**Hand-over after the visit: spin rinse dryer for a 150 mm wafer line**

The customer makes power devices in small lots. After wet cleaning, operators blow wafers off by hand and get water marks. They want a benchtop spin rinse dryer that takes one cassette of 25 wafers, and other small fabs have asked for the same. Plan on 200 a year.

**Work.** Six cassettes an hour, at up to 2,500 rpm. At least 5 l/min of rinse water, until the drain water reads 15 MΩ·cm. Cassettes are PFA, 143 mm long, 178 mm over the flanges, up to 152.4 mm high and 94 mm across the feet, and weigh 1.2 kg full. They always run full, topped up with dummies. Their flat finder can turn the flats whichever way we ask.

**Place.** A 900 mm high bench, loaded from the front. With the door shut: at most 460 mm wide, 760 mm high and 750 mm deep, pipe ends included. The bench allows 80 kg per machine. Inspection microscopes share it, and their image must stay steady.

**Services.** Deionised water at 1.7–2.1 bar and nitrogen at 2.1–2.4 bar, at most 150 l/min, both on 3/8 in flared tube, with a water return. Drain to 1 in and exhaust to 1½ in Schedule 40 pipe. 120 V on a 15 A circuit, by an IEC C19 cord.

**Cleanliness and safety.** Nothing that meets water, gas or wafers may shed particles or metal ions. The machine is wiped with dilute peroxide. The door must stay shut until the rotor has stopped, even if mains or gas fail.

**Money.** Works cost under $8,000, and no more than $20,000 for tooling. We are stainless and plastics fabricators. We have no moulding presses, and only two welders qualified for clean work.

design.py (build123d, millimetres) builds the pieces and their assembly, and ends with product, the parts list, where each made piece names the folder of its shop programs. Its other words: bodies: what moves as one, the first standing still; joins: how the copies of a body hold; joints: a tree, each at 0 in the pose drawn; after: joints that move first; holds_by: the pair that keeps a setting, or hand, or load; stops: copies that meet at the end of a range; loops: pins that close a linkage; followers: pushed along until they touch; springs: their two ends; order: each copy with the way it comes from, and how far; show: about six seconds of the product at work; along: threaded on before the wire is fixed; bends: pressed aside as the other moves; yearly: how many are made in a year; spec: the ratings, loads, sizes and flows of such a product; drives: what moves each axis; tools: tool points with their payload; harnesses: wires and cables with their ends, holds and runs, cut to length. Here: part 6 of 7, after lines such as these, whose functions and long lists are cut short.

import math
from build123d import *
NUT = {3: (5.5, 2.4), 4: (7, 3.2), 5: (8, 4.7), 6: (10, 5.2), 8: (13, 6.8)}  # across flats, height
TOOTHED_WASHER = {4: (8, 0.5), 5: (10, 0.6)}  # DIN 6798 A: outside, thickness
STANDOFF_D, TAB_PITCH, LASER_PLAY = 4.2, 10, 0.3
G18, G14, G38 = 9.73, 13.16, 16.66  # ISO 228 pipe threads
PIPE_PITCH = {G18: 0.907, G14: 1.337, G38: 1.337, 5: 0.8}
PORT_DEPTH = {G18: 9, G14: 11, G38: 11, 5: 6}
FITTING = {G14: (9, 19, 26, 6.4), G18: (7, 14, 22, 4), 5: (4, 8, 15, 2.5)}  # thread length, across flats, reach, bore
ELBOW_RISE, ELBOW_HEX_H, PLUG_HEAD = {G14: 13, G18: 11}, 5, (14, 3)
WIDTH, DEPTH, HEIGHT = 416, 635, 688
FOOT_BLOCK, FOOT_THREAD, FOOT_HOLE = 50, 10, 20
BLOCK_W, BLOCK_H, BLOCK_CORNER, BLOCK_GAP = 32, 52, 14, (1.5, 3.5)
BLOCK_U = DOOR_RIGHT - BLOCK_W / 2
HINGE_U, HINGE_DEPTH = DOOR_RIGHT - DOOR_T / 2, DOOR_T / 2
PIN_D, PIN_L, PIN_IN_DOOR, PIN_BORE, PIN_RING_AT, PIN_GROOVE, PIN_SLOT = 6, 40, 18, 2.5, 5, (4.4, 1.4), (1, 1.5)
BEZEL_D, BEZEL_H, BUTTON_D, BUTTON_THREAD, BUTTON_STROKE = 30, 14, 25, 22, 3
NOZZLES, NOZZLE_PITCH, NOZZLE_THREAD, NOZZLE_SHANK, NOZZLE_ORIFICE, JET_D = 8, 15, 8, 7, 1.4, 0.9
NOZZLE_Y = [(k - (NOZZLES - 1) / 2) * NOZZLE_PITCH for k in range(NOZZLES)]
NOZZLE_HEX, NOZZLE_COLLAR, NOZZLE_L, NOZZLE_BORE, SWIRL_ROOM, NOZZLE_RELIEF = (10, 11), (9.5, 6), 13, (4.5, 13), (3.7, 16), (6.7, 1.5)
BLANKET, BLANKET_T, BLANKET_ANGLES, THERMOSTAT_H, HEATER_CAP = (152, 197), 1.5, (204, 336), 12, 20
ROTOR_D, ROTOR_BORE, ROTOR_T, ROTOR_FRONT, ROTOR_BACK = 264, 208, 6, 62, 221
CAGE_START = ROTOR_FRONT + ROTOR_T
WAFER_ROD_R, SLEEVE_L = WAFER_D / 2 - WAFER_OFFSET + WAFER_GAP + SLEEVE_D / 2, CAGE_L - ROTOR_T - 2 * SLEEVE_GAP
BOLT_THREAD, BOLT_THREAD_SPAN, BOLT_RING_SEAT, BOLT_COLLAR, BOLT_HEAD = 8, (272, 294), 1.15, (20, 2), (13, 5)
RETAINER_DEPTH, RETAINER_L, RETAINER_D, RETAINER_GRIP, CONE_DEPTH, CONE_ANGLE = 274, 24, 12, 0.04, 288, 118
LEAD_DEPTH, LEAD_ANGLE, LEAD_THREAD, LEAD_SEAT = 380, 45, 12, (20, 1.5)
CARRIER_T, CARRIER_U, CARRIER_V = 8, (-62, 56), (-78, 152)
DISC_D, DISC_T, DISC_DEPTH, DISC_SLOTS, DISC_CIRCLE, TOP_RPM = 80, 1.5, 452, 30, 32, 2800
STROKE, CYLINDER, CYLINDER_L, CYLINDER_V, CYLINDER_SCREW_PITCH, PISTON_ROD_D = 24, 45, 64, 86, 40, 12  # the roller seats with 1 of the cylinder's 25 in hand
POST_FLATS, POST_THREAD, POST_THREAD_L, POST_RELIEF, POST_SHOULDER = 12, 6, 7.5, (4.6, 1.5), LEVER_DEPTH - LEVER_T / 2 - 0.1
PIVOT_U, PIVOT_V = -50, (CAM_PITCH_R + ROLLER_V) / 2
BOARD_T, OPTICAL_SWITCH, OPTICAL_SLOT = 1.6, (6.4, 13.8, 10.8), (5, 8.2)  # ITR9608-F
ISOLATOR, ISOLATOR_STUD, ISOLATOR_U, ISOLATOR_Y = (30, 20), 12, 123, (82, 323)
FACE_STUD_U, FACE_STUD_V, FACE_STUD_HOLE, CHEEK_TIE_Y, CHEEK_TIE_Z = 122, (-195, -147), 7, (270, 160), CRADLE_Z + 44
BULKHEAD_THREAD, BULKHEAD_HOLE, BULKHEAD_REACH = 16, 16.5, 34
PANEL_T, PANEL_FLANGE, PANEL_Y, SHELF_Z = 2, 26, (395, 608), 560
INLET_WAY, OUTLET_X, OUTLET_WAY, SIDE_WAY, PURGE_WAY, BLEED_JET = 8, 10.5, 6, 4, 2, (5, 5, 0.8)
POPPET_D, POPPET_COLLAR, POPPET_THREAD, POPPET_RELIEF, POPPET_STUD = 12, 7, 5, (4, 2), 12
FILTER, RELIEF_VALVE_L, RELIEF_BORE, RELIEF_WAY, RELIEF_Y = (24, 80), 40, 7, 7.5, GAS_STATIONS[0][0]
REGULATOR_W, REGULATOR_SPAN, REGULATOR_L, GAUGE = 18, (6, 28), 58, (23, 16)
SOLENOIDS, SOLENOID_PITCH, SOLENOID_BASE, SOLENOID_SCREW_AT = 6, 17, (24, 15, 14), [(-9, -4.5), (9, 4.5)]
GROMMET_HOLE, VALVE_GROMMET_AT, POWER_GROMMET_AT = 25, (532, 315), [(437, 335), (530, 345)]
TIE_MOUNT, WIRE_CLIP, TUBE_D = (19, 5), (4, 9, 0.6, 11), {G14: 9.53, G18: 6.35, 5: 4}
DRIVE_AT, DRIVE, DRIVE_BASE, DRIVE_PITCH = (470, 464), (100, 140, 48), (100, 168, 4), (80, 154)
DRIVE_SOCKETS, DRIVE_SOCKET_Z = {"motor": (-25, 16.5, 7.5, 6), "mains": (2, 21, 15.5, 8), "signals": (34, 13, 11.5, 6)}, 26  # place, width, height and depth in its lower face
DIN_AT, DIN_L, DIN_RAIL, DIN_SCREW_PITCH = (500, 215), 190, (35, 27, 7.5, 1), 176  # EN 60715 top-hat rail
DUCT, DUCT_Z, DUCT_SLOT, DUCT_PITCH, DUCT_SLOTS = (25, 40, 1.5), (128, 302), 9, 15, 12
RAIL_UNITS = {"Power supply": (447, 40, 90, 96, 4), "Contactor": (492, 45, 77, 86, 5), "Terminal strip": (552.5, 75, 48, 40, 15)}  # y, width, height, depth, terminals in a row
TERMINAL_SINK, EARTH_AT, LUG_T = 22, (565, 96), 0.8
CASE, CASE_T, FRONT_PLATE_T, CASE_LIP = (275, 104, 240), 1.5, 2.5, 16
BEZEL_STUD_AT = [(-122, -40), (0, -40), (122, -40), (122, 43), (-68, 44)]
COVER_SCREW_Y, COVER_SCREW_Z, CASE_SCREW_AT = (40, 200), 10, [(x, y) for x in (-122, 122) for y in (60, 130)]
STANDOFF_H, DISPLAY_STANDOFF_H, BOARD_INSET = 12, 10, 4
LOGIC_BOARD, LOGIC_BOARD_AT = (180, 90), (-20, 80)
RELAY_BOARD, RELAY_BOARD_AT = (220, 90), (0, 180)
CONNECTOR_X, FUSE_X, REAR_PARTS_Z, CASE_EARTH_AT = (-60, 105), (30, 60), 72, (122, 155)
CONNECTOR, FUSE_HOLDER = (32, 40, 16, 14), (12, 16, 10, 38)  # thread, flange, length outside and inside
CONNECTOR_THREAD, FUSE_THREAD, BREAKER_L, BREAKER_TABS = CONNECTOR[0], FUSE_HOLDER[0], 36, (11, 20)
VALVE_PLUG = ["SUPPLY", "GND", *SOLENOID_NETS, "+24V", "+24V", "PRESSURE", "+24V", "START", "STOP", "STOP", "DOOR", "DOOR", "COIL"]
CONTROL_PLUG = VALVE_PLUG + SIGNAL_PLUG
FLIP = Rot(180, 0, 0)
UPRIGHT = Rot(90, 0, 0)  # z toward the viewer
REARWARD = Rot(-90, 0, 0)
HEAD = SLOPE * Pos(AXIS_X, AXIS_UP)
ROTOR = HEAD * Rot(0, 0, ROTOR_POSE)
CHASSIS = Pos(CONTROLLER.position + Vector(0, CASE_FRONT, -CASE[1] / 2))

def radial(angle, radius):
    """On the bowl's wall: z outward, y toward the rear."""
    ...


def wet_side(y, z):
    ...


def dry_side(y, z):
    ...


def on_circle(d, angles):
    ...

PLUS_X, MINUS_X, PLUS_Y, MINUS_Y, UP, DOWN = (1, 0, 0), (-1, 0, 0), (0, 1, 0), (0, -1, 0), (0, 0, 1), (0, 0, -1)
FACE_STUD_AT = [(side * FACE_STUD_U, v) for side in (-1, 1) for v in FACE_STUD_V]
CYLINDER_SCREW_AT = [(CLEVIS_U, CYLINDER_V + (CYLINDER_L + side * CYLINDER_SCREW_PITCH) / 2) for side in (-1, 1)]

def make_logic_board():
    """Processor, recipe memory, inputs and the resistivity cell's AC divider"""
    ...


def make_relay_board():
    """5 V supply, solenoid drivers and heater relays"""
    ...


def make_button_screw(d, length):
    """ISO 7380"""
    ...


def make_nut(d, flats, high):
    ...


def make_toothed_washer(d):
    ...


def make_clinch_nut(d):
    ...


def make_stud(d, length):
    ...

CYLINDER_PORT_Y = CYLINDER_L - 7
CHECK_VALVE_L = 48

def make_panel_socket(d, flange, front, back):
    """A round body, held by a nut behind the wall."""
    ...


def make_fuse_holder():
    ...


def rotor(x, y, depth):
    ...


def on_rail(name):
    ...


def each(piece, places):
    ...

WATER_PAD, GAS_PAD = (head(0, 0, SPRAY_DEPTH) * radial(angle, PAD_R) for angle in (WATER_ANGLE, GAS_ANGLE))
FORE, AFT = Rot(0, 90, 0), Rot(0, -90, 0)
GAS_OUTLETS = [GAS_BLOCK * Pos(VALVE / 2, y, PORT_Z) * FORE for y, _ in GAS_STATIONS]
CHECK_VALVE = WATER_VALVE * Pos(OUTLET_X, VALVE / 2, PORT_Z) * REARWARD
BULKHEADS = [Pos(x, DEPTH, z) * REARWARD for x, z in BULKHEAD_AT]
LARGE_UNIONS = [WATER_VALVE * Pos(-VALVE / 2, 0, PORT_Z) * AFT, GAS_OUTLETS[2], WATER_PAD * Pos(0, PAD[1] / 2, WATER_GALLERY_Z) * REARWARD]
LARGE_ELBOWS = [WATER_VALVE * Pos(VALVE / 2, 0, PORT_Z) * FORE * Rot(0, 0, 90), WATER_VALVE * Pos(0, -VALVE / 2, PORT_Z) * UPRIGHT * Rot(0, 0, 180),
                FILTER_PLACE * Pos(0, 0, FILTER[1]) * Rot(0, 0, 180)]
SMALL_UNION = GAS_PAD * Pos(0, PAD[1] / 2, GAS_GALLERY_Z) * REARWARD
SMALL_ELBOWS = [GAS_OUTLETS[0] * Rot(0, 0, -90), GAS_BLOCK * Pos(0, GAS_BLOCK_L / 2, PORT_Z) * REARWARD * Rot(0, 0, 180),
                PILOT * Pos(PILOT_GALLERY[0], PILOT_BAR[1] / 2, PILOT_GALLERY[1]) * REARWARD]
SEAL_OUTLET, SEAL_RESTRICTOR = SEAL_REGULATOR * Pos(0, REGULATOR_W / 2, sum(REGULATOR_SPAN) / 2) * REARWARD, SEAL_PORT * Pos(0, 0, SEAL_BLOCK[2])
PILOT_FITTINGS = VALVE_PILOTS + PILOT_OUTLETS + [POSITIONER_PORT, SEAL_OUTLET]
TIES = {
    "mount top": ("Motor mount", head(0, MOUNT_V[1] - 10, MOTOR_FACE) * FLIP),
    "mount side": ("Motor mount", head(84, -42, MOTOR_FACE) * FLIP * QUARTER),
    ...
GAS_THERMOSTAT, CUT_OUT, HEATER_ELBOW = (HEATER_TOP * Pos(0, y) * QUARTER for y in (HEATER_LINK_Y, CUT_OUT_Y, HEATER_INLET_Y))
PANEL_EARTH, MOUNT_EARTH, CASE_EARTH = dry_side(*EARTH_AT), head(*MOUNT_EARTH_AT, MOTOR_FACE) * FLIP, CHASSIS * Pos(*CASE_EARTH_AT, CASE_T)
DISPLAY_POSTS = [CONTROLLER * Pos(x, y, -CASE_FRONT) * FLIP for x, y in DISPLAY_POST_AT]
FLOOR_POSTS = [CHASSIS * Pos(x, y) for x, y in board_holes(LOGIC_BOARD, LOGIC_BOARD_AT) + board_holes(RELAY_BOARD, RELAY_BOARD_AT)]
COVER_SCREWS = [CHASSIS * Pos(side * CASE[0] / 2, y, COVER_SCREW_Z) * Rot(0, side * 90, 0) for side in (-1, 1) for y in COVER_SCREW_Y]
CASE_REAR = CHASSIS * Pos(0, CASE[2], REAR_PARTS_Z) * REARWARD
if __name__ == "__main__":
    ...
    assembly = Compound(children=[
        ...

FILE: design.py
        CHASSIS * Pos(*LOGIC_BOARD_AT, STANDOFF_H) * make_logic_board(),  # Logic board-1
        CHASSIS * Pos(*RELAY_BOARD_AT, STANDOFF_H) * make_relay_board(),  # Relay board-1
        *each(make_button_screw(3, 6), [at * Pos(0, 0, h + BOARD_T) for posts, h in ((DISPLAY_POSTS, DISPLAY_STANDOFF_H), (FLOOR_POSTS, STANDOFF_H)) for at in posts]),  # Board screw
        CASE_REAR * Pos(CONNECTOR_X[0], 0) * make_panel_socket(*CONNECTOR),  # Control connector-1
        CASE_REAR * Pos(CONNECTOR_X[1], 0) * make_panel_socket(*CONNECTOR),  # Power connector-1
        *each(make_nut(CONNECTOR_THREAD, 38, 4), [CASE_REAR * Pos(x, 0, -CASE_T) * FLIP for x in CONNECTOR_X]),  # Connector nut
        *each(make_fuse_holder(), [CASE_REAR * Pos(x, 0) for x in FUSE_X]),  # Fuse holder
        *each(make_nut(FUSE_THREAD, 16, 3), [CASE_REAR * Pos(x, 0, -CASE_T) * FLIP for x in FUSE_X]),  # Fuse holder nut
        CASE_EARTH * Pos(0, 0, -CASE_T) * make_stud(4, 10),  # Chassis earth stud-1
        CASE_EARTH * Pos(0, 0, LUG_T) * make_toothed_washer(4),  # Chassis toothed washer-1
        CASE_EARTH * Pos(0, 0, LUG_T + TOOTHED_WASHER[4][1]) * make_nut(4, *NUT[4]),  # Chassis earth nut-1
        *each(make_clinch_nut(3), [at * Pos(0, 0, -2 * CASE_T) * FLIP for at in COVER_SCREWS]),  # Cover clinch nut
        *each(make_button_screw(3, 6), COVER_SCREWS),  # Cover screw
        *each(make_clinch_nut(4), [CHASSIS * Pos(x, y, CASE_T) for x, y in CASE_SCREW_AT]),  # Chassis clinch nut
        *each(make_button_screw(4, 8), [CHASSIS * Pos(x, y, -PANEL_T) * FLIP for x, y in CASE_SCREW_AT]),  # Chassis screw
    ])


# ---------------------------------------------------------------- The product
def copies(name, first, last=None):
    """The first so many copies, or those from first to last."""
    return [f"{name}-{k}" for k in (range(first, last + 1) if last else range(1, first + 1))]


def one(*names):
    return [f"{name}-1" for name in names]


def point(place, x=0, y=0, z=0):
    return [round(v, 3) for v in (place * Pos(x, y, z)).position]


def way(place, sign=1):
    return [round(sign * v, 6) for v in place.z_axis.direction]


def made(material, finish, *names, **more):
    return {name: {"folder": name.lower().replace(" ", "_"), "material": material, "finish": finish, **more} for name in names}


def standard(kind, *names, finish="stainless steel", **more):
    return {name: {"bought": kind, "finish": finish, **more} for name in names}


def o_ring(size, name):
    return standard(f"ORING {size}", name, finish="black rubber", material="rubber FKM")


def unit(kind, material, finish, grams, *threads, **more):
    return {"bought": kind, "material": material, "finish": finish, "grams": grams, **({"threads": threads} if threads else {}), **more}


def thread(male, d, pitch, start, end):
    return {"male": male, "d": d, "pitch": pitch, "from": [0, 0, start], "to": [0, 0, end]}


def pipe_thread(d):
    return thread(True, d, PIPE_PITCH[d], 0, -FITTING[d][0])


def joined(kind, first, others):
    return [[other, first, kind] for other in others]


def put(names, direction=None, travel=30):
    return {"put": [names] if isinstance(names, str) else names, **({"from": list(direction), "travel": travel} if direction else {})}


def lead(names, *moves):
    return {"put": names, "path": [[travel * v for v in direction] for direction, travel in moves]}


def group(name, *steps):
    return {"group": name, "steps": list(steps)}


def screw_in(name, places, first=1):
    return [put(f"{name}-{first + k}", way(place), 12) for k, place in enumerate(places)]


OUT, IN = way(HEAD), way(HEAD, -1)
UPHILL, DOWNHILL = way(HEAD * REARWARD), way(HEAD * UPRIGHT)
WHITE, NATURAL, STEEL, POLISHED, BLACK = "#ecece6 plastic", "#e6e0cc plastic", "stainless steel", "polished stainless steel", "black plastic"
SS304, SS316L = "stainless steel 304", "stainless steel 316L"
HARD_CLINCH = "stainless steel 17-4PH"  # precipitation-hardened: nuts, studs and standoffs that clinch into 304 must be harder than it
MOTOR = f"frameless brushless motor 90 x 40, 120 V 373 W {TOP_RPM} rpm, with Hall sensors"
FERROFLUID = "hollow-shaft ferrofluid seal cartridge 30 x 70"
AIR_CYLINDER = "free-mount air cylinder 32 x 25, spring return, with rod clevis"
STOP_UNIT, START_UNIT = "22 mm momentary push button switch 24 V, red, NC", "22 mm momentary push button switch 24 V, green, NO"
LEVER_UNIT = "miniature microswitch 28 x 16 x 10, pin plunger, gold contacts, NO, 24 V"
BREAKER = "two-pole rocker switch with circuit breaker 120 V 16 A"

PIECES = {
    **made("PP", WHITE, "Deck", "Base front", "Right base side", "Left base side", "Base rib", "Base floor", "Sill", "Foot block", "Utility panel", "Front panel", "Fascia", "Right side", "Left side",
           "Top", "Cleat", "Rear cover", "Drain box", "Box front", "Box rear", "Weir", "Box top", "Inlet stub", "Drain stub", "Exhaust stub", "Drain lid", "Screen", "Door", "Upper hinge block"),
    **made("PP", WHITE, "Lower hinge block", threads=[{"male": False, "d": PIN_D, "pitch": 1, "from": [HINGE_U - BLOCK_U, side * BLOCK_H / 2, -HINGE_DEPTH],
                                                       "to": [HINGE_U - BLOCK_U, side * 4, -HINGE_DEPTH]} for side in (1, -1)]),
    **made(SS304, STEEL, "Tray", "Right cheek", "Left cheek", "Motor mount", "Face plate", "Face shim", "Handle", "Valve panel", "Power panel", "Shelf", "Brace", "Speed disc", "Counterweight", "Sensor bracket"),
    **made("stainless spring steel 301", STEEL, "Valve spring"),
    **made("stainless steel 303", STEEL, "Hinge sleeve", "Roller spacer"),
    **made(SS316L, POLISHED, "Bowl ring", "Bowl shell", "Bowl back", "Bowl hub", "Sump", "Spout", "Manifold pad", "Heater manifold", "Rotor ring", "Rotor plate", "Rotor stem", "Cassette rail",
           "Ledge", "Guide rod", "Tie rod", "Wafer rod", "Rod lug", "Cassette stop"),
    **made(SS316L, POLISHED, "Rotor bolt", threads=[thread(True, BOLT_THREAD, 1.25, *[ROTOR_BACK - depth for depth in BOLT_THREAD_SPAN])]),
    **made("stainless steel 17-4PH", STEEL, "Lower hinge pin", threads=[thread(True, PIN_D, 1, 1 - PIN_IN_DOOR, -PIN_L)]),
    **made("stainless steel 17-4PH", STEEL, "Motor shaft", "Shaft spacer", "Cam", "Upper hinge pin"),
    **made("stainless steel 17-4PH", STEEL, "Retainer", threads=[thread(False, BOLT_THREAD, 1.25, 0, -RETAINER_L)]),
    **made("stainless steel 303", STEEL, "Pivot post", threads=[thread(True, POST_THREAD, 1, POST_RELIEF[1], POST_THREAD_L)]),
    **made("bronze CuAl10", "bronze", "Lever"),
    **made("aluminium 6061-T6", "black anodised aluminium", "Motor housing", "End bell", "Bezel"),
    **made("aluminium 6061-T6", "aluminium", "Pilot manifold", "Switch block", "Seal block"),
    **made("aluminium 6061-T6", "aluminium", "Positioner plate", threads=[{"male": False, "d": POST_THREAD, "pitch": 1, "from": [PIVOT_U, PIVOT_V, -CARRIER_T], "to": [PIVOT_U, PIVOT_V, 0]}]),
    **made("aluminium 5052-H32", "aluminium", "Controller chassis", "Controller cover"),
    **made("acrylic", "clear", "Window"),
    **made("acrylic", "#3a1014 plastic", "Display filter"),
    **made("PET", BLACK, "Membrane"),
    **made("rubber FKM", "white rubber", "Door seal", "Seal root", "Diaphragm"),
    **made("silicone", "#b5482f rubber", "Manifold gasket"),
    **made("foam", "black rubber", "Lid gasket"),
    **made("PCTFE", "white plastic", "Poppet", threads=[thread(True, POPPET_THREAD, 0.8, POPPET_RELIEF[1], POPPET_STUD)]),
    **made("PVDF", NATURAL, "Water valve body", "Gas valve block", "Valve cylinder", "Valve cap", "Swirl disc"),
    **made("PVDF", NATURAL, "Valve piston", threads=[thread(False, POPPET_THREAD, 0.8, 0, POPPET_STUD + 1.5)]),
    **made("PVDF", NATURAL, "Nozzle", threads=[thread(True, NOZZLE_THREAD, 1, NOZZLE_RELIEF[1], NOZZLE_SHANK)]),
    **made("PVDF", NATURAL, "Water manifold", threads=[{"male": False, "d": NOZZLE_THREAD, "pitch": 1, "from": [0, y, 0], "to": [0, y, NOZZLE_SHANK]} for y in NOZZLE_Y]),
    **made("PTFE", "white plastic", "Rod sleeve"),
    **made("FR4", "green plastic", "Display board", "Logic board", "Relay board", "Sensor board"),

    **standard("ISO4762 M3x16", "Disc screw"),
    **standard("ISO4762 M3x20", "Solenoid screw"),
    **standard("ISO4762 M3x35", "Lever switch screw"),
    **standard("ISO4762 M4x16", "Seal screw"),
    **standard("ISO4762 M4x20", "Window screw"),
    **standard("ISO4762 M4x35", "Water manifold screw"),
    **standard("ISO4762 M4x55", "Heater manifold screw", "Valve screw"),
    **standard("ISO4762 M5x20", "Roller screw"),
    **standard("ISO4762 M5x25", "Bell screw"),
    **standard("ISO4762 M6x20", "Bowl screw"),
    **standard("ISO4762 M6x22", "Hinge screw"),
    **standard("ISO4762 M8x22", "Motor screw"),
    **standard("ISO7380 M3x6", "Sensor screw", "Board screw", "Cover screw"),
    **standard("ISO7380 M4x8", "Bracket screw", "Shelf screw", "Brace screw", "Chassis screw", "Power screw"),
    **standard("ISO7380 M4x10", "Handle screw"),
    **standard("ISO7380 M4x16", "Rear screw", "Lid screw"),
    **standard("ISO7380 M5x12", "Front screw", "Valve fixing screw", "Earth screw"),
    **standard("ISO7380 M5x16", "Positioner screw", "Cylinder screw"),
    **standard("ISO7380 M6x10", "Tray screw", "Panel screw"),
    **standard("ISO10642 M3x12", "Magnet screw"),
    **standard("ISO10642 M4x12", "Lug screw", material=SS316L),
    **standard("ISO4026 M6x4", "Door plug"),
    **standard("ISO4026 M6x6", "Hinge plug"),
    **standard("ISO4026 M6x8", "Cam screw"),
    **standard("ISO4032 M3", "Switch nut", "Bezel nut"),
    **standard("ISO4032 M4", "Chassis earth nut", "Seal block nut"),
    **standard("ISO4032 M5", "Earth nut"),
    **standard("ISO4032 M6", "Face nut"),
    **standard("ISO4032 M8", "Isolator nut"),
    **standard("ISO4035 M6", "Jam nut"),
    **standard("ISO2338 4x10", "Drive pin"),
    **standard("DIN6799 5", "Lever clip"),
    **standard("CLINCH M3", "Cover clinch nut"),
    **standard("CLINCH M4", "Power clinch nut", "Shelf clinch nut", "Brace clinch nut", material=HARD_CLINCH),
    **standard("CLINCH M4", "Chassis clinch nut"),
    **standard("CLINCH M6", "Hinge clinch nut", material=HARD_CLINCH),
    **standard("STUD M3x8", "Bezel stud"),
    **standard("STUD M3x10", "Switch stud", material=HARD_CLINCH),
    **standard("STUD M4x10", "Chassis earth stud"),
    **standard("STUD M4x14", "Seal block stud", material=HARD_CLINCH),
    **standard("STUD M5x16", "Earth stud", material=HARD_CLINCH),
    **standard("STUD M6x20", "Face stud", material=HARD_CLINCH),
    **standard("STANDOFF M3x8", "Sensor standoff", material=HARD_CLINCH),
    **standard("STANDOFF M3x10", "Display standoff"),
    **standard("STANDOFF M3x12", "Board standoff"),
    **standard("INSERT M4x8", "Cleat insert", "Box insert", finish="brass"),
    **standard("INSERT M5x6", "Port insert", finish="brass"),
    **standard("INSERT M5x10", "Sill insert", finish="brass"),
    **standard("INSERT M6x8", "Deck insert", finish="brass"),
    **standard("BEARING 6206", "Front bearing inner ring", "Front bearing outer ring", finish="steel"),
    **standard("BEARING 6205", "Rear bearing inner ring", "Rear bearing outer ring", finish="steel"),
    **standard("BEARING 625", "Roller inner ring", "Roller outer ring", finish="steel"),
    **standard("GLAND M12", "Motor gland", finish="grey plastic"),
    **o_ring("4.4x1", "Pin O-ring"),
    **o_ring("5x1.5", "Window O-ring"),
    **o_ring("5.5x1.5", "Spigot O-ring"),
    **o_ring("7x1.5", "Stem O-ring"),
    **o_ring("8x1.5", "Bolt O-ring"),
    **o_ring("17.5x1.5", "Pilot O-ring"),
    **o_ring("36x2", "Piston O-ring"),
    **o_ring("29.5x1.5", "Spacer O-ring"),
    **o_ring("70x1.5", "Hub O-ring"),

    "Levelling foot": unit("low levelling foot 36, M10 x 40", SS304, STEEL, 60, thread(True, FOOT_THREAD, 1.5, 9, 49)),
    "Isolator": unit("rubber vibration isolator 30 x 20, two M8 studs", "rubber NR", "black rubber", 42, thread(True, 8, 1.25, 0, -ISOLATOR_STUD), thread(True, 8, 1.25, ISOLATOR[1], ISOLATOR[1] + ISOLATOR_STUD)),
    "Bulkhead union": unit("PFA flare bulkhead union, 3/8 in tube", "PFA", "white plastic", 26, thread(True, BULKHEAD_THREAD, 1.5, 0, -BULKHEAD_REACH)),
    "Bulkhead nut": unit("PVDF lock nut M16x1.5", "PVDF", NATURAL, 2, thread(False, BULKHEAD_THREAD, 1.5, 0, 5)),
    "Large union": unit("PFA flare fitting, G1/4 with FKM seal to 3/8 in tube", "PFA", "white plastic", 14, pipe_thread(G14)),
    "Large elbow": unit("PFA swivel flare elbow, G1/4 with FKM seal to 3/8 in tube", "PFA", "white plastic", 22, pipe_thread(G14)),
    "Heater elbow": unit("stainless swivel compression elbow, G1/4 with FKM seal to 3/8 in tube", SS316L, POLISHED, 75, pipe_thread(G14)),
    "Small union": unit("PFA flare fitting, G1/8 with FKM seal to 1/4 in tube", "PFA", "white plastic", 7, pipe_thread(G18)),
    "Orifice union": unit("PFA flare fitting with 0.8 mm orifice, G1/8 with FKM seal to 1/4 in tube", "PFA", "white plastic", 7, pipe_thread(G18)),
    "Small elbow": unit("PFA swivel flare elbow, G1/8 with FKM seal to 1/4 in tube", "PFA", "white plastic", 10, pipe_thread(G18)),
    "Gallery plug": unit("screw plug DIN908 G1/8 with FKM seal", SS316L, STEEL, 6, pipe_thread(G18)),
    "Pilot fitting": unit("push-in fitting, M5 to 4 mm tube", SS316L, STEEL, 4, pipe_thread(5)),
    # The seal's 82 cm3 take an estimated 20 s to fall from 1.4 to 0.5 bar through it, so the door should stay locked until the brake has stopped the rotor, even when mains or gas fail. A torn seal or a dead brake would free it on a turning rotor, and the bolt against that is still missing. The controller times the fall before each run
    "Seal restrictor": unit("push-in check fitting with a 0.12 mm return orifice, M5 to 4 mm tube", SS316L, STEEL, 4, pipe_thread(5)),
    "Seal regulator": unit("miniature relieving pressure regulator 0.5 to 2 bar with gauge and reverse flow, G1/8 to M5", "aluminium 6061-T6", "aluminium", 70, pipe_thread(G18),  # set to 1.5 bar; the check fitting takes 0.1
                           {"male": False, "d": 5, "pitch": 0.8, "from": [0, REGULATOR_W / 2, sum(REGULATOR_SPAN) / 2], "to": [0, REGULATOR_W / 2 - PORT_DEPTH[5], sum(REGULATOR_SPAN) / 2]}),
    # With 7 bar at the inlet it keeps the gallery under 3.3 bar; the valves shut against 4.2
    "Relief valve": unit("clean-gas relief valve with FKM seat, opens at 3 bar, 7 mm bore, G1/4", SS316L, POLISHED, 60, pipe_thread(G14)),
    "Bleed jet": unit("screw-in orifice M5 x 5, bore 0.8", "PEEK", NATURAL, 0.1, thread(True, BLEED_JET[0], 0.8, 0, -BLEED_JET[1])),
    "Check valve": unit("PTFE check valve, G1/8 with FKM seal to 1/4 in tube", "PTFE", "white plastic", 21, pipe_thread(G18)),
    "Gas filter": unit("disposable in-line gas filter 0.05 um, G1/4, 200 l/min", SS316L, POLISHED, 120, pipe_thread(G14), thread(False, G14, PIPE_PITCH[G14], FILTER[1], FILTER[1] - PORT_DEPTH[G14])),
    "Pressure switch": unit("pressure switch, adjustable 0.5 to 3 bar, normally open, 120 V 5 A, G1/8", "PBT-GF30", BLACK, 45, pipe_thread(G18)),  # set to open under 1.1 bar in the door seal, and under 1.2 after the dry valve
    "Pilot solenoid": unit("15 mm 3/2 pilot solenoid 24 V 2.5 W, with its base seal", "PBT-GF30", "#27476e plastic", 38),
    "Drain hose": unit("silicone hose 38 x 46", "silicone", "#d8dcd8 rubber", 68),
    "Hose clamp": unit("worm-drive hose clip 40-60", SS304, STEEL, 24),
    "Resistivity probe": unit("resistivity cell 0.05/cm, G3/8", "PVDF", "dark grey plastic", 70, thread(True, G38, PIPE_PITCH[G38], 0, -12)),
    "Bowl seal": unit("FKM rotary lip seal 35 x 50 x 7 with a PTFE-faced lip, for dry running", "rubber FKM", "#4a3428 rubber", 12),
    "Heater blanket": unit("silicone heater blanket 152 x 197, 120 V 250 W, with thermostat and thermal cut-out", "silicone", "#b5482f rubber", 80),
    "Cartridge heater": unit("screw-in cartridge heater 12.7 x 110, G3/8, 120 V 375 W", SS316L, STEEL, 105, thread(True, G38, PIPE_PITCH[G38], 0, -9)),
    "Gas thermostat": unit("screw-in probe thermostat 100 C, 120 V 10 A, G1/8", SS316L, STEEL, 22, pipe_thread(G18)),
    "Thermal cut-out": unit("manual-reset thermal cut-out 130 C, 120 V 10 A, M4 stud", "bakelite", BLACK, 8, thread(True, 4, 0.7, 0, -4)),
    "Door magnet": unit("countersunk ferrite ring magnet 10 x 4 for M3", "ceramic ferrite magnet", "dark grey plastic", 1.2),  # weak, so the reed closes only with the seal inside the bowl
    "Door switch": unit("reed interlock switch 24 V", "PBT-GF30", BLACK, 8),
    "Lever switch": unit(LEVER_UNIT, "PBT-GF30", BLACK, 6),
    "Lever switch plunger": unit(LEVER_UNIT, "acetal (POM)", "#b3161c plastic", 0.1),
    "Optical switch": unit("slotted optical switch ITR9608-F, 5 V", "PC", BLACK, 1),
    "Stop switch": unit(STOP_UNIT, SS304, STEEL, 40, thread(True, BUTTON_THREAD, 1, 0, -14)),
    "Stop button": unit(STOP_UNIT, "PC", "#b3161c plastic", 4),
    "Start switch": unit(START_UNIT, SS304, STEEL, 40, thread(True, BUTTON_THREAD, 1, 0, -14)),
    "Start button": unit(START_UNIT, "PC", "#0b7050 plastic", 4),
    "Button nut": unit("panel nut M22x1", SS304, STEEL, 9, thread(False, BUTTON_THREAD, 1, 0, 5)),
    "Motor stator": unit(MOTOR, "electrical steel M270-35A", "copper", 1350),
    "Motor magnet rotor": unit(MOTOR, "steel C45", "steel", 410),
    "Circlip": unit("circlip DIN471 30", "spring steel", "blackened steel", 4, flexible=True),
    "Bore circlip": unit("circlip DIN472 52", "spring steel", "blackened steel", 9, flexible=True),
    "Wave spring": unit("bearing preload wave spring 51 x 44, 3.5 free, 120 N at 2", "spring steel", "blackened steel", 3),
    "Ferrofluid seal case": unit(FERROFLUID, "stainless steel 303", STEEL, 650),
    "Ferrofluid seal sleeve": unit(FERROFLUID, "stainless steel 17-4PH", STEEL, 120),
    "Positioner cylinder": unit(AIR_CYLINDER, "aluminium 6063-T6", "aluminium", 210,
                                *[{"male": False, "d": 5, "pitch": 0.8, "from": [0, v - CYLINDER_V, CYLINDER / 2], "to": [0, v - CYLINDER_V, CYLINDER / 2 - 10]} for _, v in CYLINDER_SCREW_AT],
                                {"male": False, "d": 5, "pitch": 0.8, "from": [-CYLINDER / 2, CYLINDER_PORT_Y, 0], "to": [PORT_DEPTH[5] - CYLINDER / 2, CYLINDER_PORT_Y, 0]}),
    "Positioner rod": unit(AIR_CYLINDER, "stainless steel 303", STEEL, 75),
    "Clevis pin": unit("headed clevis pin 6 x 17 with a groove for a clip", "stainless steel 303", STEEL, 5),
    "Motor drive": unit("brushless motor drive 120 V 500 W with dynamic brake on a normally closed relay", "aluminium 6063-T6", "dark grey paint", 750),

    "DIN rail": unit("DIN rail 35 x 7.5", "galvanised steel DX51D", "zinc steel", 66),
    "Power supply": unit("DIN rail power supply 120 V to 24 V 60 W", "PC V0", "#7d8894 plastic", 330),
    "Contactor": unit("DIN rail contactor, three poles 120 V 20 A, coil 24 V", "PA6 V0", "dark grey plastic", 480),
    "Terminal strip": unit("DIN rail terminal block, 15 ways, 2.5 mm2, with jumpers and earth terminals", "PA6 V0", "grey plastic", 110),
    "Tie mount": unit("self-adhesive cable tie mount 19 x 19", "PA6", "white plastic", 1),
    "Grommet": unit("rubber grommet 19 x 25", "rubber EPDM", "black rubber", 3),
    "Wire duct": unit("slotted wire duct 25 x 40", "PVC", "grey plastic", 35),
    "Duct cover": unit("wire duct cover 25", "PVC", "grey plastic", 11),
    "Wire clip": unit("cable P-clip 4, for M4", SS304, STEEL, 2),
    "Window washer": unit("small washer ISO7092 M4", SS304, STEEL, 0.14),
    "Earth toothed washer": unit("toothed lock washer DIN6798 A M5", SS304, STEEL, 0.3),
    "Chassis toothed washer": unit("toothed lock washer DIN6798 A M4", SS304, STEEL, 0.15),
    "Mains inlet": unit("snap-in IEC C20 inlet with line filter 120 V 16 A", "PA6 V0", BLACK, 75),
    "Power breaker": unit(BREAKER, "PA6 V0", BLACK, 32),
    "Power rocker": unit(BREAKER, "PC V0", "#8e141e plastic", 3),
    "Control connector": unit("circular panel connector, 28 pins, 24 V", "PA6-GF30 V0", BLACK, 28, thread(True, CONNECTOR_THREAD, 1.5, 0, -14)),
    "Power connector": unit("circular panel connector, 7 pins, 250 V 25 A", "PA6-GF30 V0", BLACK, 30, thread(True, CONNECTOR_THREAD, 1.5, 0, -14)),
    "Connector nut": unit("lock nut M32x1.5", "PA6", BLACK, 2, thread(False, CONNECTOR_THREAD, 1.5, 0, 4)),
    "Fuse holder": unit("panel fuse holder 120 V with slow fuse, 7 A for the drive or 10 A for the heaters", "PBT-GF30 V0", BLACK, 10, thread(True, FUSE_THREAD, 1, 0, -12)),
    "Fuse holder nut": unit("lock nut M12x1", "PA6", BLACK, 1, thread(False, FUSE_THREAD, 1, 0, 3)),
}

BASE_SIDES, RIBS, SHROUD_SIDES = one("Left base side", "Right base side"), copies("Base rib", 4), one("Left side", "Right side")
RAILS, RODS = copies("Cassette rail", 4), copies("Guide rod", 2) + copies("Tie rod", 2)

# Each part with a G thread seals on the face of its port by a captive FKM ring, which is not drawn
# The two M6 plugs and the lower hinge pin are sealed with PTFE tape. Dry metal threads of the head, but for the earth points, take medium thread locker. Neither is listed
JOINS = [
    # Hot-gas welds in polypropylene, scraped flush outside
    *joined("weld", "Deck-1", BASE_SIDES + RIBS + copies("Foot block", 4) + one("Sill", "Utility panel", "Box front", "Box rear")),
    *joined("weld", "Base front-1", BASE_SIDES + one("Sill", "Base floor")),
    *[join for side in BASE_SIDES for join in joined("weld", side, RIBS + one("Base floor"))],
    *[join for side in SHROUD_SIDES for join in joined("weld", side, one("Front panel", "Fascia", "Top"))],
    ["Fascia-1", "Top-1", "weld"], ["Cleat-1", "Left side-1", "weld"], ["Cleat-2", "Right side-1", "weld"],
    *joined("weld", "Drain box-1", one("Box front", "Box rear", "Weir")),
    *joined("weld", "Box top-1", one("Drain box", "Box front", "Box rear")),
    *joined("weld", "Box rear-1", one("Drain stub", "Exhaust stub")),
    ["Inlet stub-1", "Box front-1", "weld"], ["Screen-1", "Drain lid-1", "weld"],
    # TIG welds; bowl and rotor are electropolished afterwards
    *joined("weld", "Motor mount-1", one("Left cheek", "Right cheek")),
    *joined("weld", "Bowl shell-1", one("Bowl ring", "Bowl back", "Sump") + copies("Manifold pad", 2)),
    *joined("weld", "Bowl back-1", one("Bowl hub", "Sump")),
    ["Spout-1", "Sump-1", "weld"], ["Face plate-1", "Bowl ring-1", "weld"],
    *joined("weld", "Rotor plate-1", RAILS + RODS + copies("Ledge", 2) + copies("Cassette stop", 2) + one("Wafer rod", "Rotor stem")),
    *joined("weld", "Rotor ring-1", RAILS + RODS),
    ["Ledge-1", "Cassette rail-1", "weld"], ["Ledge-2", "Cassette rail-2", "weld"],
    *joined("press", "Deck-1", copies("Deck insert", 10)),
    *joined("press", "Sill-1", copies("Sill insert", 2)),
    *joined("press", "Cleat-1", copies("Cleat insert", 4)), *joined("press", "Cleat-2", copies("Cleat insert", 5, 8)),
    *joined("press", "Box top-1", copies("Box insert", 4)),
    *[[insert, body, "press"] for insert, body in zip(copies("Port insert", 4), copies("Valve cylinder", 4))],
    *joined("press", "Face plate-1", copies("Face stud", 4) + copies("Seal block stud", 2) + copies("Switch stud", 2) + copies("Hinge clinch nut", 4) + ["Earth stud-3"]), ["Earth stud-2", "Right cheek-1", "press"],
    *joined("press", "Valve panel-1", copies("Shelf clinch nut", 2) + copies("Brace clinch nut", 3)),
    *joined("press", "Power panel-1", copies("Shelf clinch nut", 3, 4) + copies("Brace clinch nut", 4, 6) + copies("Power clinch nut", 10) + one("Earth stud")),
    *joined("press", "Controller chassis-1", copies("Display standoff", 8) + copies("Board standoff", 12) + copies("Cover clinch nut", 4) + copies("Chassis clinch nut", 4) + one("Chassis earth stud")),
    *joined("press", "Sensor bracket-1", copies("Sensor standoff", 2)),
    *joined("press", "Bezel-1", copies("Bezel stud", len(BEZEL_STUD_AT))),
    *joined("press", "Motor shaft-1", one("Front bearing inner ring", "Rear bearing inner ring", "Ferrofluid seal sleeve", "Retainer")),
    *[[disc, nozzle, "press"] for disc, nozzle in zip(copies("Swirl disc", NOZZLES), copies("Nozzle", NOZZLES))],
    ["Bowl seal-1", "Bowl hub-1", "press"], ["Drive pin-1", "Rotor stem-1", "press"],
    ["Upper hinge pin-1", "Upper hinge block-1", "press"],
    # Bonded, snapped and clamped
    ["Motor stator-1", "Motor housing-1", "glue"], ["Motor magnet rotor-1", "Motor shaft-1", "glue"], ["Seal root-1", "Door seal-1", "glue"],
    *joined("glue", "Bowl shell-1", copies("Heater blanket", 2)),
    *[[f"Tie mount-{k}", f"{carrier}-1", "glue"] for k, (carrier, _) in enumerate(TIES.values(), 1)],
    *joined("glue", "Membrane-1", one("Bezel", "Display filter")),
    ["Optical switch-1", "Sensor board-1", "solder"],
    ["Mains inlet-1", "Utility panel-1", "snap"], ["Power breaker-1", "Controller chassis-1", "snap"],
    *joined("snap", "DIN rail-1", one(*RAIL_UNITS)), *[[f"Duct cover-{k}", f"Wire duct-{k}", "snap"] for k in (1, 2)],
    *joined("clamp", "Drain hose-1", copies("Hose clamp", 2) + one("Spout", "Inlet stub")),
]


def tie_steps(*carriers):
    return [put(f"Tie mount-{k}", way(place)) for k, (carrier, place) in enumerate(TIES.values(), 1) if carrier in carriers]


def nozzle_steps(k):
    return [group(f"nozzle {k}", put(f"Nozzle-{k}"), put(f"Swirl disc-{k}", way(WATER_PAD), 15)), put(f"@nozzle {k}", way(WATER_PAD, -1))]


def valve_steps(k):
    return [group(f"piston {k}", put(f"Valve piston-{k}"), put([f"Stem O-ring-{k}", f"Piston O-ring-{k}"], PLUS_X)),
            group(f"actuator {k}", put(f"Valve cylinder-{k}"), put(f"Port insert-{k}", PLUS_Y), put(f"@piston {k}", MINUS_X), put(f"Diaphragm-{k}", PLUS_X), put(f"Poppet-{k}", PLUS_X),
                  put(f"Pilot fitting-{k}", PLUS_Y)),
            put(f"@actuator {k}", MINUS_X), put(f"Valve spring-{k}", MINUS_X), put(f"Valve cap-{k}", MINUS_X), put(copies("Valve screw", 4 * k - 3, 4 * k), MINUS_X, 60)]


ORDER = [
    group("drain box", put("Drain box-1"), put("Weir-1", PLUS_Y), put("Box front-1", MINUS_Y), put("Box rear-1", PLUS_Y), put("Inlet stub-1", OUT), put(one("Drain stub", "Exhaust stub"), PLUS_Y),
          put("Box top-1", UP), put(copies("Box insert", 4), UP)),
    group("base", put("Deck-1"), put("Sill-1", MINUS_Y), put(RIBS, DOWN), put(copies("Foot block", 4), DOWN, 50), put("Left base side-1", MINUS_X), put("Right base side-1", PLUS_X), put("Base front-1", MINUS_Y),
          put("Base floor-1", DOWN), put("@drain box", UP), put("Utility panel-1", PLUS_Y, 45), put(copies("Deck insert", 10), UP), put(copies("Sill insert", 2), OUT), put(copies("Levelling foot", 4), DOWN, 50)),
    put("@base"),
    put(copies("Bulkhead union", 3) + one("Mains inlet"), PLUS_Y, 60), put(copies("Bulkhead nut", 3), MINUS_Y),
    group("tray", put("Tray-1"), put(copies("Isolator", 4), UP), put(copies("Isolator nut", 4), DOWN)),
    put("@tray", UP), put(copies("Tray screw", 4), UP),
    group("hose", put("Drain hose-1"), put("Hose clamp-1", OUT), put("Hose clamp-2", IN)),
    put("@hose", OUT, 35),
    group("cradle", put("Motor mount-1"), put("Left cheek-1", MINUS_X), put("Right cheek-1", PLUS_X), put("Earth toothed washer-1", IN), put("Earth screw-1", IN),
          put("Earth stud-2", MINUS_X), put("Earth toothed washer-3", PLUS_X), put("Earth nut-2", PLUS_X), *tie_steps("Motor mount", "Left cheek", "Right cheek")),
    put("@cradle", UP, 80), put(copies("Isolator nut", 5, 8), UP),

    group("face plate", put("Face plate-1"), put(copies("Face stud", 4) + copies("Seal block stud", 2) + ["Earth stud-3"], OUT), put(copies("Hinge clinch nut", 4), IN)),
    group("water manifold", put("Water manifold-1"), *[step for k in range(1, NOZZLES + 1) for step in nozzle_steps(k)], put("Large union-3", IN)),
    group("heater manifold", put("Heater manifold-1"), put("Gallery plug-1", OUT), put(one("Cartridge heater", "Small union"), IN, 120),
          put(one("Heater elbow", "Gas thermostat", "Thermal cut-out"), way(GAS_PAD))),
    group("bowl", put("Bowl back-1"), put("Bowl hub-1", IN), put("Bowl shell-1", OUT), put("Sump-1", DOWNHILL), put("Spout-1", IN), put("Manifold pad-1", way(WATER_PAD)), put("Manifold pad-2", way(GAS_PAD)),
          put("Bowl ring-1", OUT), put("@face plate", OUT), put(copies("Switch stud", 2), OUT), put("Bowl seal-1", IN), put("Hub O-ring-1", IN),
          *[put(f"Heater blanket-{k}", way(HEAD * radial(angle, 0)), 20) for k, angle in enumerate(BLANKET_ANGLES, 1)],
          put("Door switch-1", IN), put(copies("Switch nut", 2), IN), put("Earth toothed washer-4", IN), put("Earth nut-3", IN), *tie_steps("Face plate"),
          put("Manifold gasket-1", way(WATER_PAD)), put("@water manifold", way(WATER_PAD)), put(copies("Water manifold screw", 6), way(WATER_PAD), 35),
          put("Manifold gasket-2", way(GAS_PAD)), put("@heater manifold", way(GAS_PAD)), put("Wire clip-1", way(GAS_PAD)), put(copies("Heater manifold screw", 6), way(GAS_PAD), 60)),
    put("@bowl", OUT, 300), put(copies("Bowl screw", 8), IN),
    *[lead([f"Face shim-{k}"], (UPHILL if v == FACE_STUD_V[1] else DOWNHILL, 24), (IN, 22), (PLUS_X if u > 0 else MINUS_X, 100)) for k, (u, v) in enumerate(FACE_STUD_AT, 1)],
    lead(copies("Face nut", 2), (IN, 20), (MINUS_X, 100)), lead(copies("Face nut", 3, 4), (IN, 20), (PLUS_X, 100)),
    put(one("Stop switch", "Stop button"), OUT, 50), put(one("Start switch", "Start button"), OUT, 50), lead(copies("Button nut", 2), (IN, 42), (MINUS_X, 60)),

    group("shaft", put("Motor shaft-1"), put("Motor magnet rotor-1", IN, 135), put("Retainer-1", IN, 185)),
    group("spacer", put("Shaft spacer-1"), put("Spacer O-ring-1", OUT)),
    group("end bell", put("End bell-1"), put("Wave spring-1", OUT), put(one("Rear bearing inner ring", "Rear bearing outer ring"), OUT), put("Bore circlip-1", OUT)),
    group("lever", put("Lever-1"), put("Roller spacer-1", OUT), put(one("Roller inner ring", "Roller outer ring"), OUT), put("Roller screw-1", OUT)),
    group("sensor", put("Sensor bracket-1"), put(copies("Sensor standoff", 2), DOWNHILL), put("Sensor board-1", UPHILL), put("Optical switch-1", UPHILL), put(copies("Sensor screw", 2), UPHILL)),
    group("motor", put("Motor housing-1"), put("Motor stator-1", IN, 85), put("Motor gland-1", way(HEAD * radial(LEAD_ANGLE, 0))), put("@shaft", IN, 160),
          put(one("Front bearing inner ring", "Front bearing outer ring"), OUT, 70), put("Circlip-1", OUT, 55), put("@end bell", IN, 80), put(copies("Bell screw", 4), IN, 35),
          put(one("Ferrofluid seal case", "Ferrofluid seal sleeve"), OUT, 55), put(copies("Seal screw", 4), OUT), put("@spacer", OUT),
          put("Positioner plate-1", IN, 50), put(copies("Positioner screw", 4), IN), put("Pivot post-1", IN), put("Cam-1", IN, 35), put("Cam screw-1", way(ROTOR * REARWARD)),
          put("@lever", IN), put("Lever clip-1", MINUS_X, 12), put(one("Positioner cylinder", "Positioner rod"), UPHILL), put(copies("Cylinder screw", 2), OUT, 18), put("Clevis pin-1", IN), put("Lever clip-2", PLUS_X, 12),
          put("Pilot fitting-10", MINUS_X), put("Switch block-1", UPHILL), put(one("Lever switch", "Lever switch plunger"), UPHILL), put(copies("Lever switch screw", 2), IN, 40),
          put("Speed disc-1", IN), put("Counterweight-1", IN), put(copies("Disc screw", 3), IN), put("@sensor", DOWNHILL), put(copies("Bracket screw", 2), IN)),
    lead(["@motor"], (IN, 45), (UPHILL, 300)), lead(["Motor screw-1", "Motor screw-4"], (IN, 60), (PLUS_X, 200)), lead(copies("Motor screw", 2, 3), (IN, 60), (MINUS_X, 200)),

    group("rotor", put("Rotor plate-1"), put("Rotor stem-1", IN), put(copies("Cassette stop", 2), OUT), put(RAILS, OUT), put(copies("Ledge", 2), OUT, 160), put(RODS + one("Wafer rod"), OUT),
          put("Rotor ring-1", OUT), put("Drive pin-1", way(ROTOR * REARWARD)), put("Pilot O-ring-1", IN), put("Rod sleeve-1", OUT, 170),
          {**put("Rod lug-1", OUT), "turn": {"at": point(rotor(0, WAFER_ROD_R, CAGE_START)), "axis": OUT, "angle": 120}}, put(copies("Lug screw", 2), OUT)),
    put("@rotor", OUT, 260), put("Bolt O-ring-1", OUT, 220), put("Rotor bolt-1", OUT, 290),

    group("seal", put("Door seal-1"), put("Seal root-1", IN)),
    group("window", put("Window-1"), put("@seal", IN), put("Window O-ring-1", OUT)),
    group("upper hinge", put("Upper hinge block-1"), put("Upper hinge pin-1", DOWNHILL), put(copies("Hinge sleeve", 2), OUT)),
    group("lower hinge", put("Lower hinge pin-1"), put("Jam nut-1", DOWNHILL), put("Pin O-ring-1", UPHILL), put("Lower hinge block-1", DOWNHILL), put("Hinge plug-1", DOWNHILL), put("Spigot O-ring-1", IN),
          put(copies("Hinge sleeve", 3, 4), OUT)),
    group("door", put("Door-1"), put("Door plug-1", PLUS_X), put("Door magnet-1", IN), put("Magnet screw-1", IN), put("Handle-1", MINUS_X), put(copies("Handle screw", 3), IN), put("@window", IN),
          put(copies("Window washer", 4), OUT), put(copies("Window screw", 4), OUT), put("@upper hinge", UPHILL), put("@lower hinge", DOWNHILL)),
    put("@door", OUT, 50), put(copies("Hinge screw", 4), OUT),
    group("seal block", put("Seal block-1"), put("Pressure switch-1", UPHILL), put("Seal restrictor-1", IN)),
    lead(["@seal block"], (IN, 30), (PLUS_X, 100)), put(copies("Seal block nut", 2), IN),

    group("drain lid", put("Drain lid-1"), put("Screen-1", DOWN)),
    lead(["Lid gasket-1"], (UP, 40), (PLUS_Y, 160)), lead(["@drain lid"], (UP, 128), (PLUS_Y, 160)), lead(copies("Lid screw", 4), (UP, 40), (PLUS_Y, 160)), put("Resistivity probe-1", UP, 400),

    group("valve panel", put("Valve panel-1"), put(copies("Shelf clinch nut", 2), DOWN), put(copies("Brace clinch nut", 3), MINUS_Y), put("Grommet-1", MINUS_X), *tie_steps("Valve panel"),
          group("water valve", put("Water valve body-1"), put("Bleed jet-1", DOWN), *screw_in("Large elbow", LARGE_ELBOWS[:2]), put("Large union-1", PLUS_Y), put("Check valve-1", UP), *valve_steps(1)),
          group("gas valves", put("Gas valve block-1"), *screw_in("Small elbow", SMALL_ELBOWS[:2]), put(["Large union-2", "Orifice union-1"], MINUS_Y), put(["Pressure switch-2", "Relief valve-1"], PLUS_Y),
                put("Gas filter-1", DOWN), put("Large elbow-3", DOWN), *valve_steps(2), *valve_steps(3), *valve_steps(4)),
          group("pilot valves", put("Pilot manifold-1"), put("Small elbow-3", UP), put("Seal regulator-1", DOWN), put("Pilot fitting-11", MINUS_X), put(copies("Pilot fitting", 5, 9), MINUS_Y),
                put(copies("Pilot solenoid", SOLENOIDS), MINUS_X), put(copies("Solenoid screw", 2 * SOLENOIDS), MINUS_X)),
          put("@water valve", MINUS_X), put("@gas valves", MINUS_X), put("@pilot valves", MINUS_X), put(copies("Valve fixing screw", 6), PLUS_X)),
    lead(["@valve panel"], (MINUS_Y, 20), (UP, 15), (MINUS_X, 120)), lead(copies("Panel screw", 3), (UP, 25), (MINUS_X, 120)),
    group("power panel", put("Power panel-1"), put(copies("Shelf clinch nut", 3, 4), DOWN), put(copies("Power clinch nut", 10) + one("Earth stud"), MINUS_X), put(copies("Grommet", 2, 3), PLUS_X),
          put(copies("Brace clinch nut", 4, 6), MINUS_Y), *tie_steps("Power panel"),
          put("Earth toothed washer-2", PLUS_X), put(one("Motor drive", "DIN rail", "Earth nut") + copies("Wire duct", 2), PLUS_X), put(copies("Power screw", 10), PLUS_X, 55), put(one(*RAIL_UNITS), PLUS_X)),
    put("@power panel", UP, 150), put(copies("Panel screw", 4, 6), UP),
    put("Shelf-1", UP), put(copies("Shelf screw", 4) + copies("Grommet", 4, 8), UP), *tie_steps("Shelf"),
    put("Earth toothed washer-5", PLUS_X), put("Earth screw-2", PLUS_X),

    group("bezel", put("Bezel-1"), put(copies("Bezel stud", len(BEZEL_STUD_AT)), MINUS_Y)),
    group("controller", put("Controller chassis-1"), put(copies("Display standoff", 8), MINUS_Y), put(copies("Board standoff", 12) + one("Chassis earth stud"), DOWN), put(copies("Chassis clinch nut", 4), UP),
          put(copies("Cover clinch nut", 2), PLUS_X, 10), put(copies("Cover clinch nut", 3, 4), MINUS_X, 10), put("@bezel", MINUS_Y), put(copies("Bezel nut", len(BEZEL_STUD_AT)), PLUS_Y, 15),
          put("Display filter-1", MINUS_Y), put("Membrane-1", MINUS_Y), put(one("Power breaker", "Power rocker"), MINUS_Y, 50), put("Display board-1", PLUS_Y, 15), put(copies("Board screw", 8), PLUS_Y, 15),
          put(one("Logic board", "Relay board"), UP, 100), put(copies("Board screw", 9, 20), UP),
          put(one("Control connector", "Power connector") + copies("Fuse holder", 2), PLUS_Y, 50), put(copies("Connector nut", 2) + copies("Fuse holder nut", 2), MINUS_Y, 50),
          put("Chassis toothed washer-1", UP), put("Chassis earth nut-1", UP), put("Controller cover-1", UP, 110), put(copies("Cover screw", 2), MINUS_X), put(copies("Cover screw", 3, 4), PLUS_X)),
    put("@controller", UP), put(copies("Chassis screw", 4), DOWN, 15), lead(copies("Duct cover", 2), (PLUS_X, 15), (MINUS_Y, 60), (PLUS_X, 100)),
    put("Brace-1", PLUS_Y), put(copies("Brace screw", 6), PLUS_Y),

    group("shroud", put("Top-1"), put("Left side-1", MINUS_X), put("Right side-1", PLUS_X), put("Fascia-1", MINUS_Y), put("Front panel-1", MINUS_Y), put("Cleat-1", PLUS_X), put("Cleat-2", MINUS_X),
          put(copies("Cleat insert", 8), PLUS_Y)),
    lead(["@shroud"], (MINUS_Y, 32), (UP, HEIGHT)),
    put(copies("Front screw", 2), OUT), put("Rear cover-1", PLUS_Y), put(copies("Rear screw", 8), PLUS_Y),
]


# ---------------------------------------------------------------- Hoses and wires
def tube_end(copy, place, reach):
    return {"on": copy, "by": "fitting", "at": point(place, z=reach), "out": way(place)}


def union_end(copy, place, size):
    return tube_end(copy, place, FITTING[size][2])


def elbow_end(size, k):
    name, places = ("Large elbow", LARGE_ELBOWS) if size == G14 else ("Small elbow", SMALL_ELBOWS)
    return union_end(f"{name}-{k}", places[k - 1] * Pos(0, 0, ELBOW_RISE[size]) * FORE, size)


def bulkhead_end(k):
    return tube_end(f"Bulkhead union-{k}", BULKHEADS[k - 1] * FLIP, BULKHEAD_REACH)


def pilot_end(k):
    return union_end(f"Pilot fitting-{k}", PILOT_FITTINGS[k - 1], 5)


def tie(name, d):
    """A line of diameter d, tied to that mount."""
    _, place = TIES[name]
    return {"tie": f"Tie mount-{list(TIES).index(name) + 1}", "at": point(place, z=TIE_MOUNT[1] + d / 2), "along": way(place * FORE)}


def ties(d, *names):
    return {name: tie(name, d) for name in names}


def tubing(name, size, start, end, *via):
    d, kind = TUBE_D[size], "PU" if size == 5 else "PFA"
    return {"name": name, "after": SHELF_DONE, "ends": {"start": start, "end": end}, "runs": [["start", *via, "end"]],
            "holds": ties(d, *[hold for hold in via if isinstance(hold, str)]),
            "cables": [{"kind": f"white {kind} hose {d}x{FITTING[size][3]}", "d": d, "from": "start", "to": "end"}]}


SHELF_DONE, CONTROLLER_OPEN, CONTROLLER_FIXED = f"Tie mount-{len(TIES)}", "Fuse holder nut-2", "Chassis screw-4"
GROMMET = wet_side(*VALVE_GROMMET_AT)
TUBING = [
    tubing("Water supply", G14, bulkhead_end(1), union_end("Large union-1", LARGE_UNIONS[0], G14), 127),
    tubing("Water return", G14, elbow_end(G14, 2), bulkhead_end(2), 150),
    tubing("Rinse water", G14, elbow_end(G14, 1), union_end("Large union-3", LARGE_UNIONS[2], G14), 310),
    tubing("Nitrogen supply", G14, bulkhead_end(3), elbow_end(G14, 3), 150),
    tubing("Dry gas", G14, union_end("Large union-2", LARGE_UNIONS[1], G14), union_end("Heater elbow-1", HEATER_ELBOW * Pos(0, 0, ELBOW_RISE[G14]) * FORE, G14), 335),
    tubing("Low purge", G18, union_end("Orifice union-1", GAS_OUTLETS[1], G18), union_end("Small union-1", SMALL_UNION, G18), 290),
    tubing("Manifold purge", G18, elbow_end(G18, 1), tube_end("Check valve-1", CHECK_VALVE, CHECK_VALVE_L), 135),
    tubing("Pilot supply", G18, elbow_end(G18, 2), elbow_end(G18, 3), 102),
    tubing("Water valve pilot", 5, pilot_end(5), pilot_end(1), 46, "wet pilot", 95, "wet high", 90, "wet low", 125),
    tubing("Manifold purge pilot", 5, pilot_end(7), pilot_end(2), 115),
    tubing("Low purge pilot", 5, pilot_end(8), pilot_end(3), 95),
    tubing("Dry valve pilot", 5, pilot_end(9), pilot_end(4), 85),
    tubing("Positioner gas", 5, pilot_end(6), pilot_end(10), 260, point(GROMMET, 4, 35, 26), point(GROMMET, 4, 0, 0), point(GROMMET, 4, 30, -30)),
    tubing("Door seal gas", 5, pilot_end(11), union_end("Seal restrictor-1", SEAL_RESTRICTOR, 5), 180, point(GROMMET, -8, -2, 40), point(GROMMET, -4, -4, 0), point(GROMMET, 18, -2, -20), "wet grommet",
           61, "wet front", 140, "mount top", 335, point(TIES["right cheek 1"][1], 85, 150, 30), "right cheek 1", 111, "right cheek 2", 105),
]


def plug(copy, by, place, **more):
    """The wires leave along the place's z, and the pins count along its x."""
    return {"on": copy, "by": by, "at": point(place), "out": way(place), "row": way(place * FORE), **more}


def terminals(copy, by, place, pins, **more):
    """pins: x and y of each on the place."""
    middle = Pos(*[sum(values) / len(pins) for values in zip(*pins)])
    return plug(copy, by, place * middle, pins={str(k): point(place, *at) for k, at in enumerate(pins, 1)}, **more)


def tabs(copy, by, place, **more):
    return plug(copy, by, place * Pos(0, 0, 4), pitch=TAB_PITCH, **more)


def lug(copy, d, place, out):
    return {"on": copy, "by": f"ring M{d}", "at": point(place), "out": out, "row": way(place)}


def on_board(name, ref, **more):
    return {"board": f"{name} board-1", "ref": ref, **more}


def rail_end(name, side, *poles):
    """side is 1 for the upper row, -1 for the lower; poles count from the front."""
    _, w, h, d, count = RAIL_UNITS[name]
    return terminals(f"{name}-1", "ferrule", on_rail(name) * Pos(0, side * h / 2, d - TERMINAL_SINK) * Rot(-side * 90, 0, 0), [((pole - (count + 1) / 2) * w / count, 0) for pole in poles])


def drive_end(socket, by, **more):
    return plug("Motor drive-1", by, dry_side(*DRIVE_AT) * Pos(DRIVE_SOCKETS[socket][0], -DRIVE[1] / 2, DRIVE_SOCKET_Z) * UPRIGHT, **more)


def fork(at, along):
    return {"at": at, "along": along}


def in_duct(k, slot, side=0):
    """In the lower duct (0) or the upper (1), at that slot from the front; side leads up or down through its fingers."""
    return point(dry_side(DIN_AT[0], DUCT_Z[k]), (slot - (DUCT_SLOTS + 1) / 2) * DUCT_PITCH, side * DUCT[0] / 2, DIN_RAIL[2] + RAIL_UNITS["Terminal strip"][3] - TERMINAL_SINK)


def ducted(k, *via):
    return {"via": via, "in": f"Wire duct-{k + 1}", "dressed": True}


def dressed(*via):
    return {"via": via, "dressed": True}


def sleeved(*via):
    return {"via": via, "cover": "braid"}


def harness(name, after, ends, holds, runs, wires=(), cables=()):
    return {"name": name, "after": after, "ends": ends, "holds": holds, "runs": runs, "wires": wires, "cables": cables}


def ribbon(name, nets, start, end, length):
    return harness(name, CONTROLLER_OPEN, {"start": start, "end": end}, {}, [["start", length, "end"]], cables=[{"kind": f"ribbon {len(nets)}-way", "from": "start", "to": "end", "amps": 0.2}])


def control_wire(pin):
    """Size, colour and amps at that pin of the control connector."""
    net = CONTROL_PLUG[pin - 1]
    if pin > len(VALVE_PLUG):
        return "AWG24 " + {"+5V": "orange", "GND": "black"}.get(net, "violet"), 0.02
    return {"SUPPLY": ("AWG22 red", 1.1), "GND": ("AWG22 black", 1.1), "+24V": ("AWG26 red", 0.6)}.get(net, ("AWG24 blue", 0.1))


def socket_leads(name, board, nets, pins_before, length):
    """From a board to its solder cups in the control connector."""
    cups = terminals("Control connector-1", "solder", SOCKET_BACKS[0], CONTROL_CUPS[pins_before:][:len(nets)])
    return harness(name, CONTROLLER_OPEN, {"board": board, "socket": cups}, {}, [{"via": ["board", length, "socket"], "cover": "ties"}],
                   [[net, f"board.{k}", f"socket.{k}", *control_wire(pins_before + k)] for k, net in enumerate(nets, 1)])


def from_control(pin, *targets):
    """Wires from that pin of the control plug onward."""
    return [[CONTROL_PLUG[k - 1], f"plug.{k}", target, *control_wire(k)] for k, target in enumerate(targets, pin)]


def mains_wires(*rows):
    return [[net, start, end, *MAINS_WIRES[net]] for net, start, end in rows]


CUP_PITCH, SOCKET_BACKS = 3.6, [CASE_REAR * Pos(x, 0, -CONNECTOR[3]) * FLIP for x in CONNECTOR_X]
SOCKET_MOUTHS = [CASE_REAR * Pos(x, 0, CONNECTOR[2]) for x in CONNECTOR_X]
CONTROL_CUPS = [(CUP_PITCH * (k - (count - 1) / 2), CUP_PITCH * row) for row, count in enumerate((6, 6, 6, 5, 5), -2) for k in range(count)]
POWER_CUPS = [(0, 0), *on_circle(17, range(-30, 330, 60))]
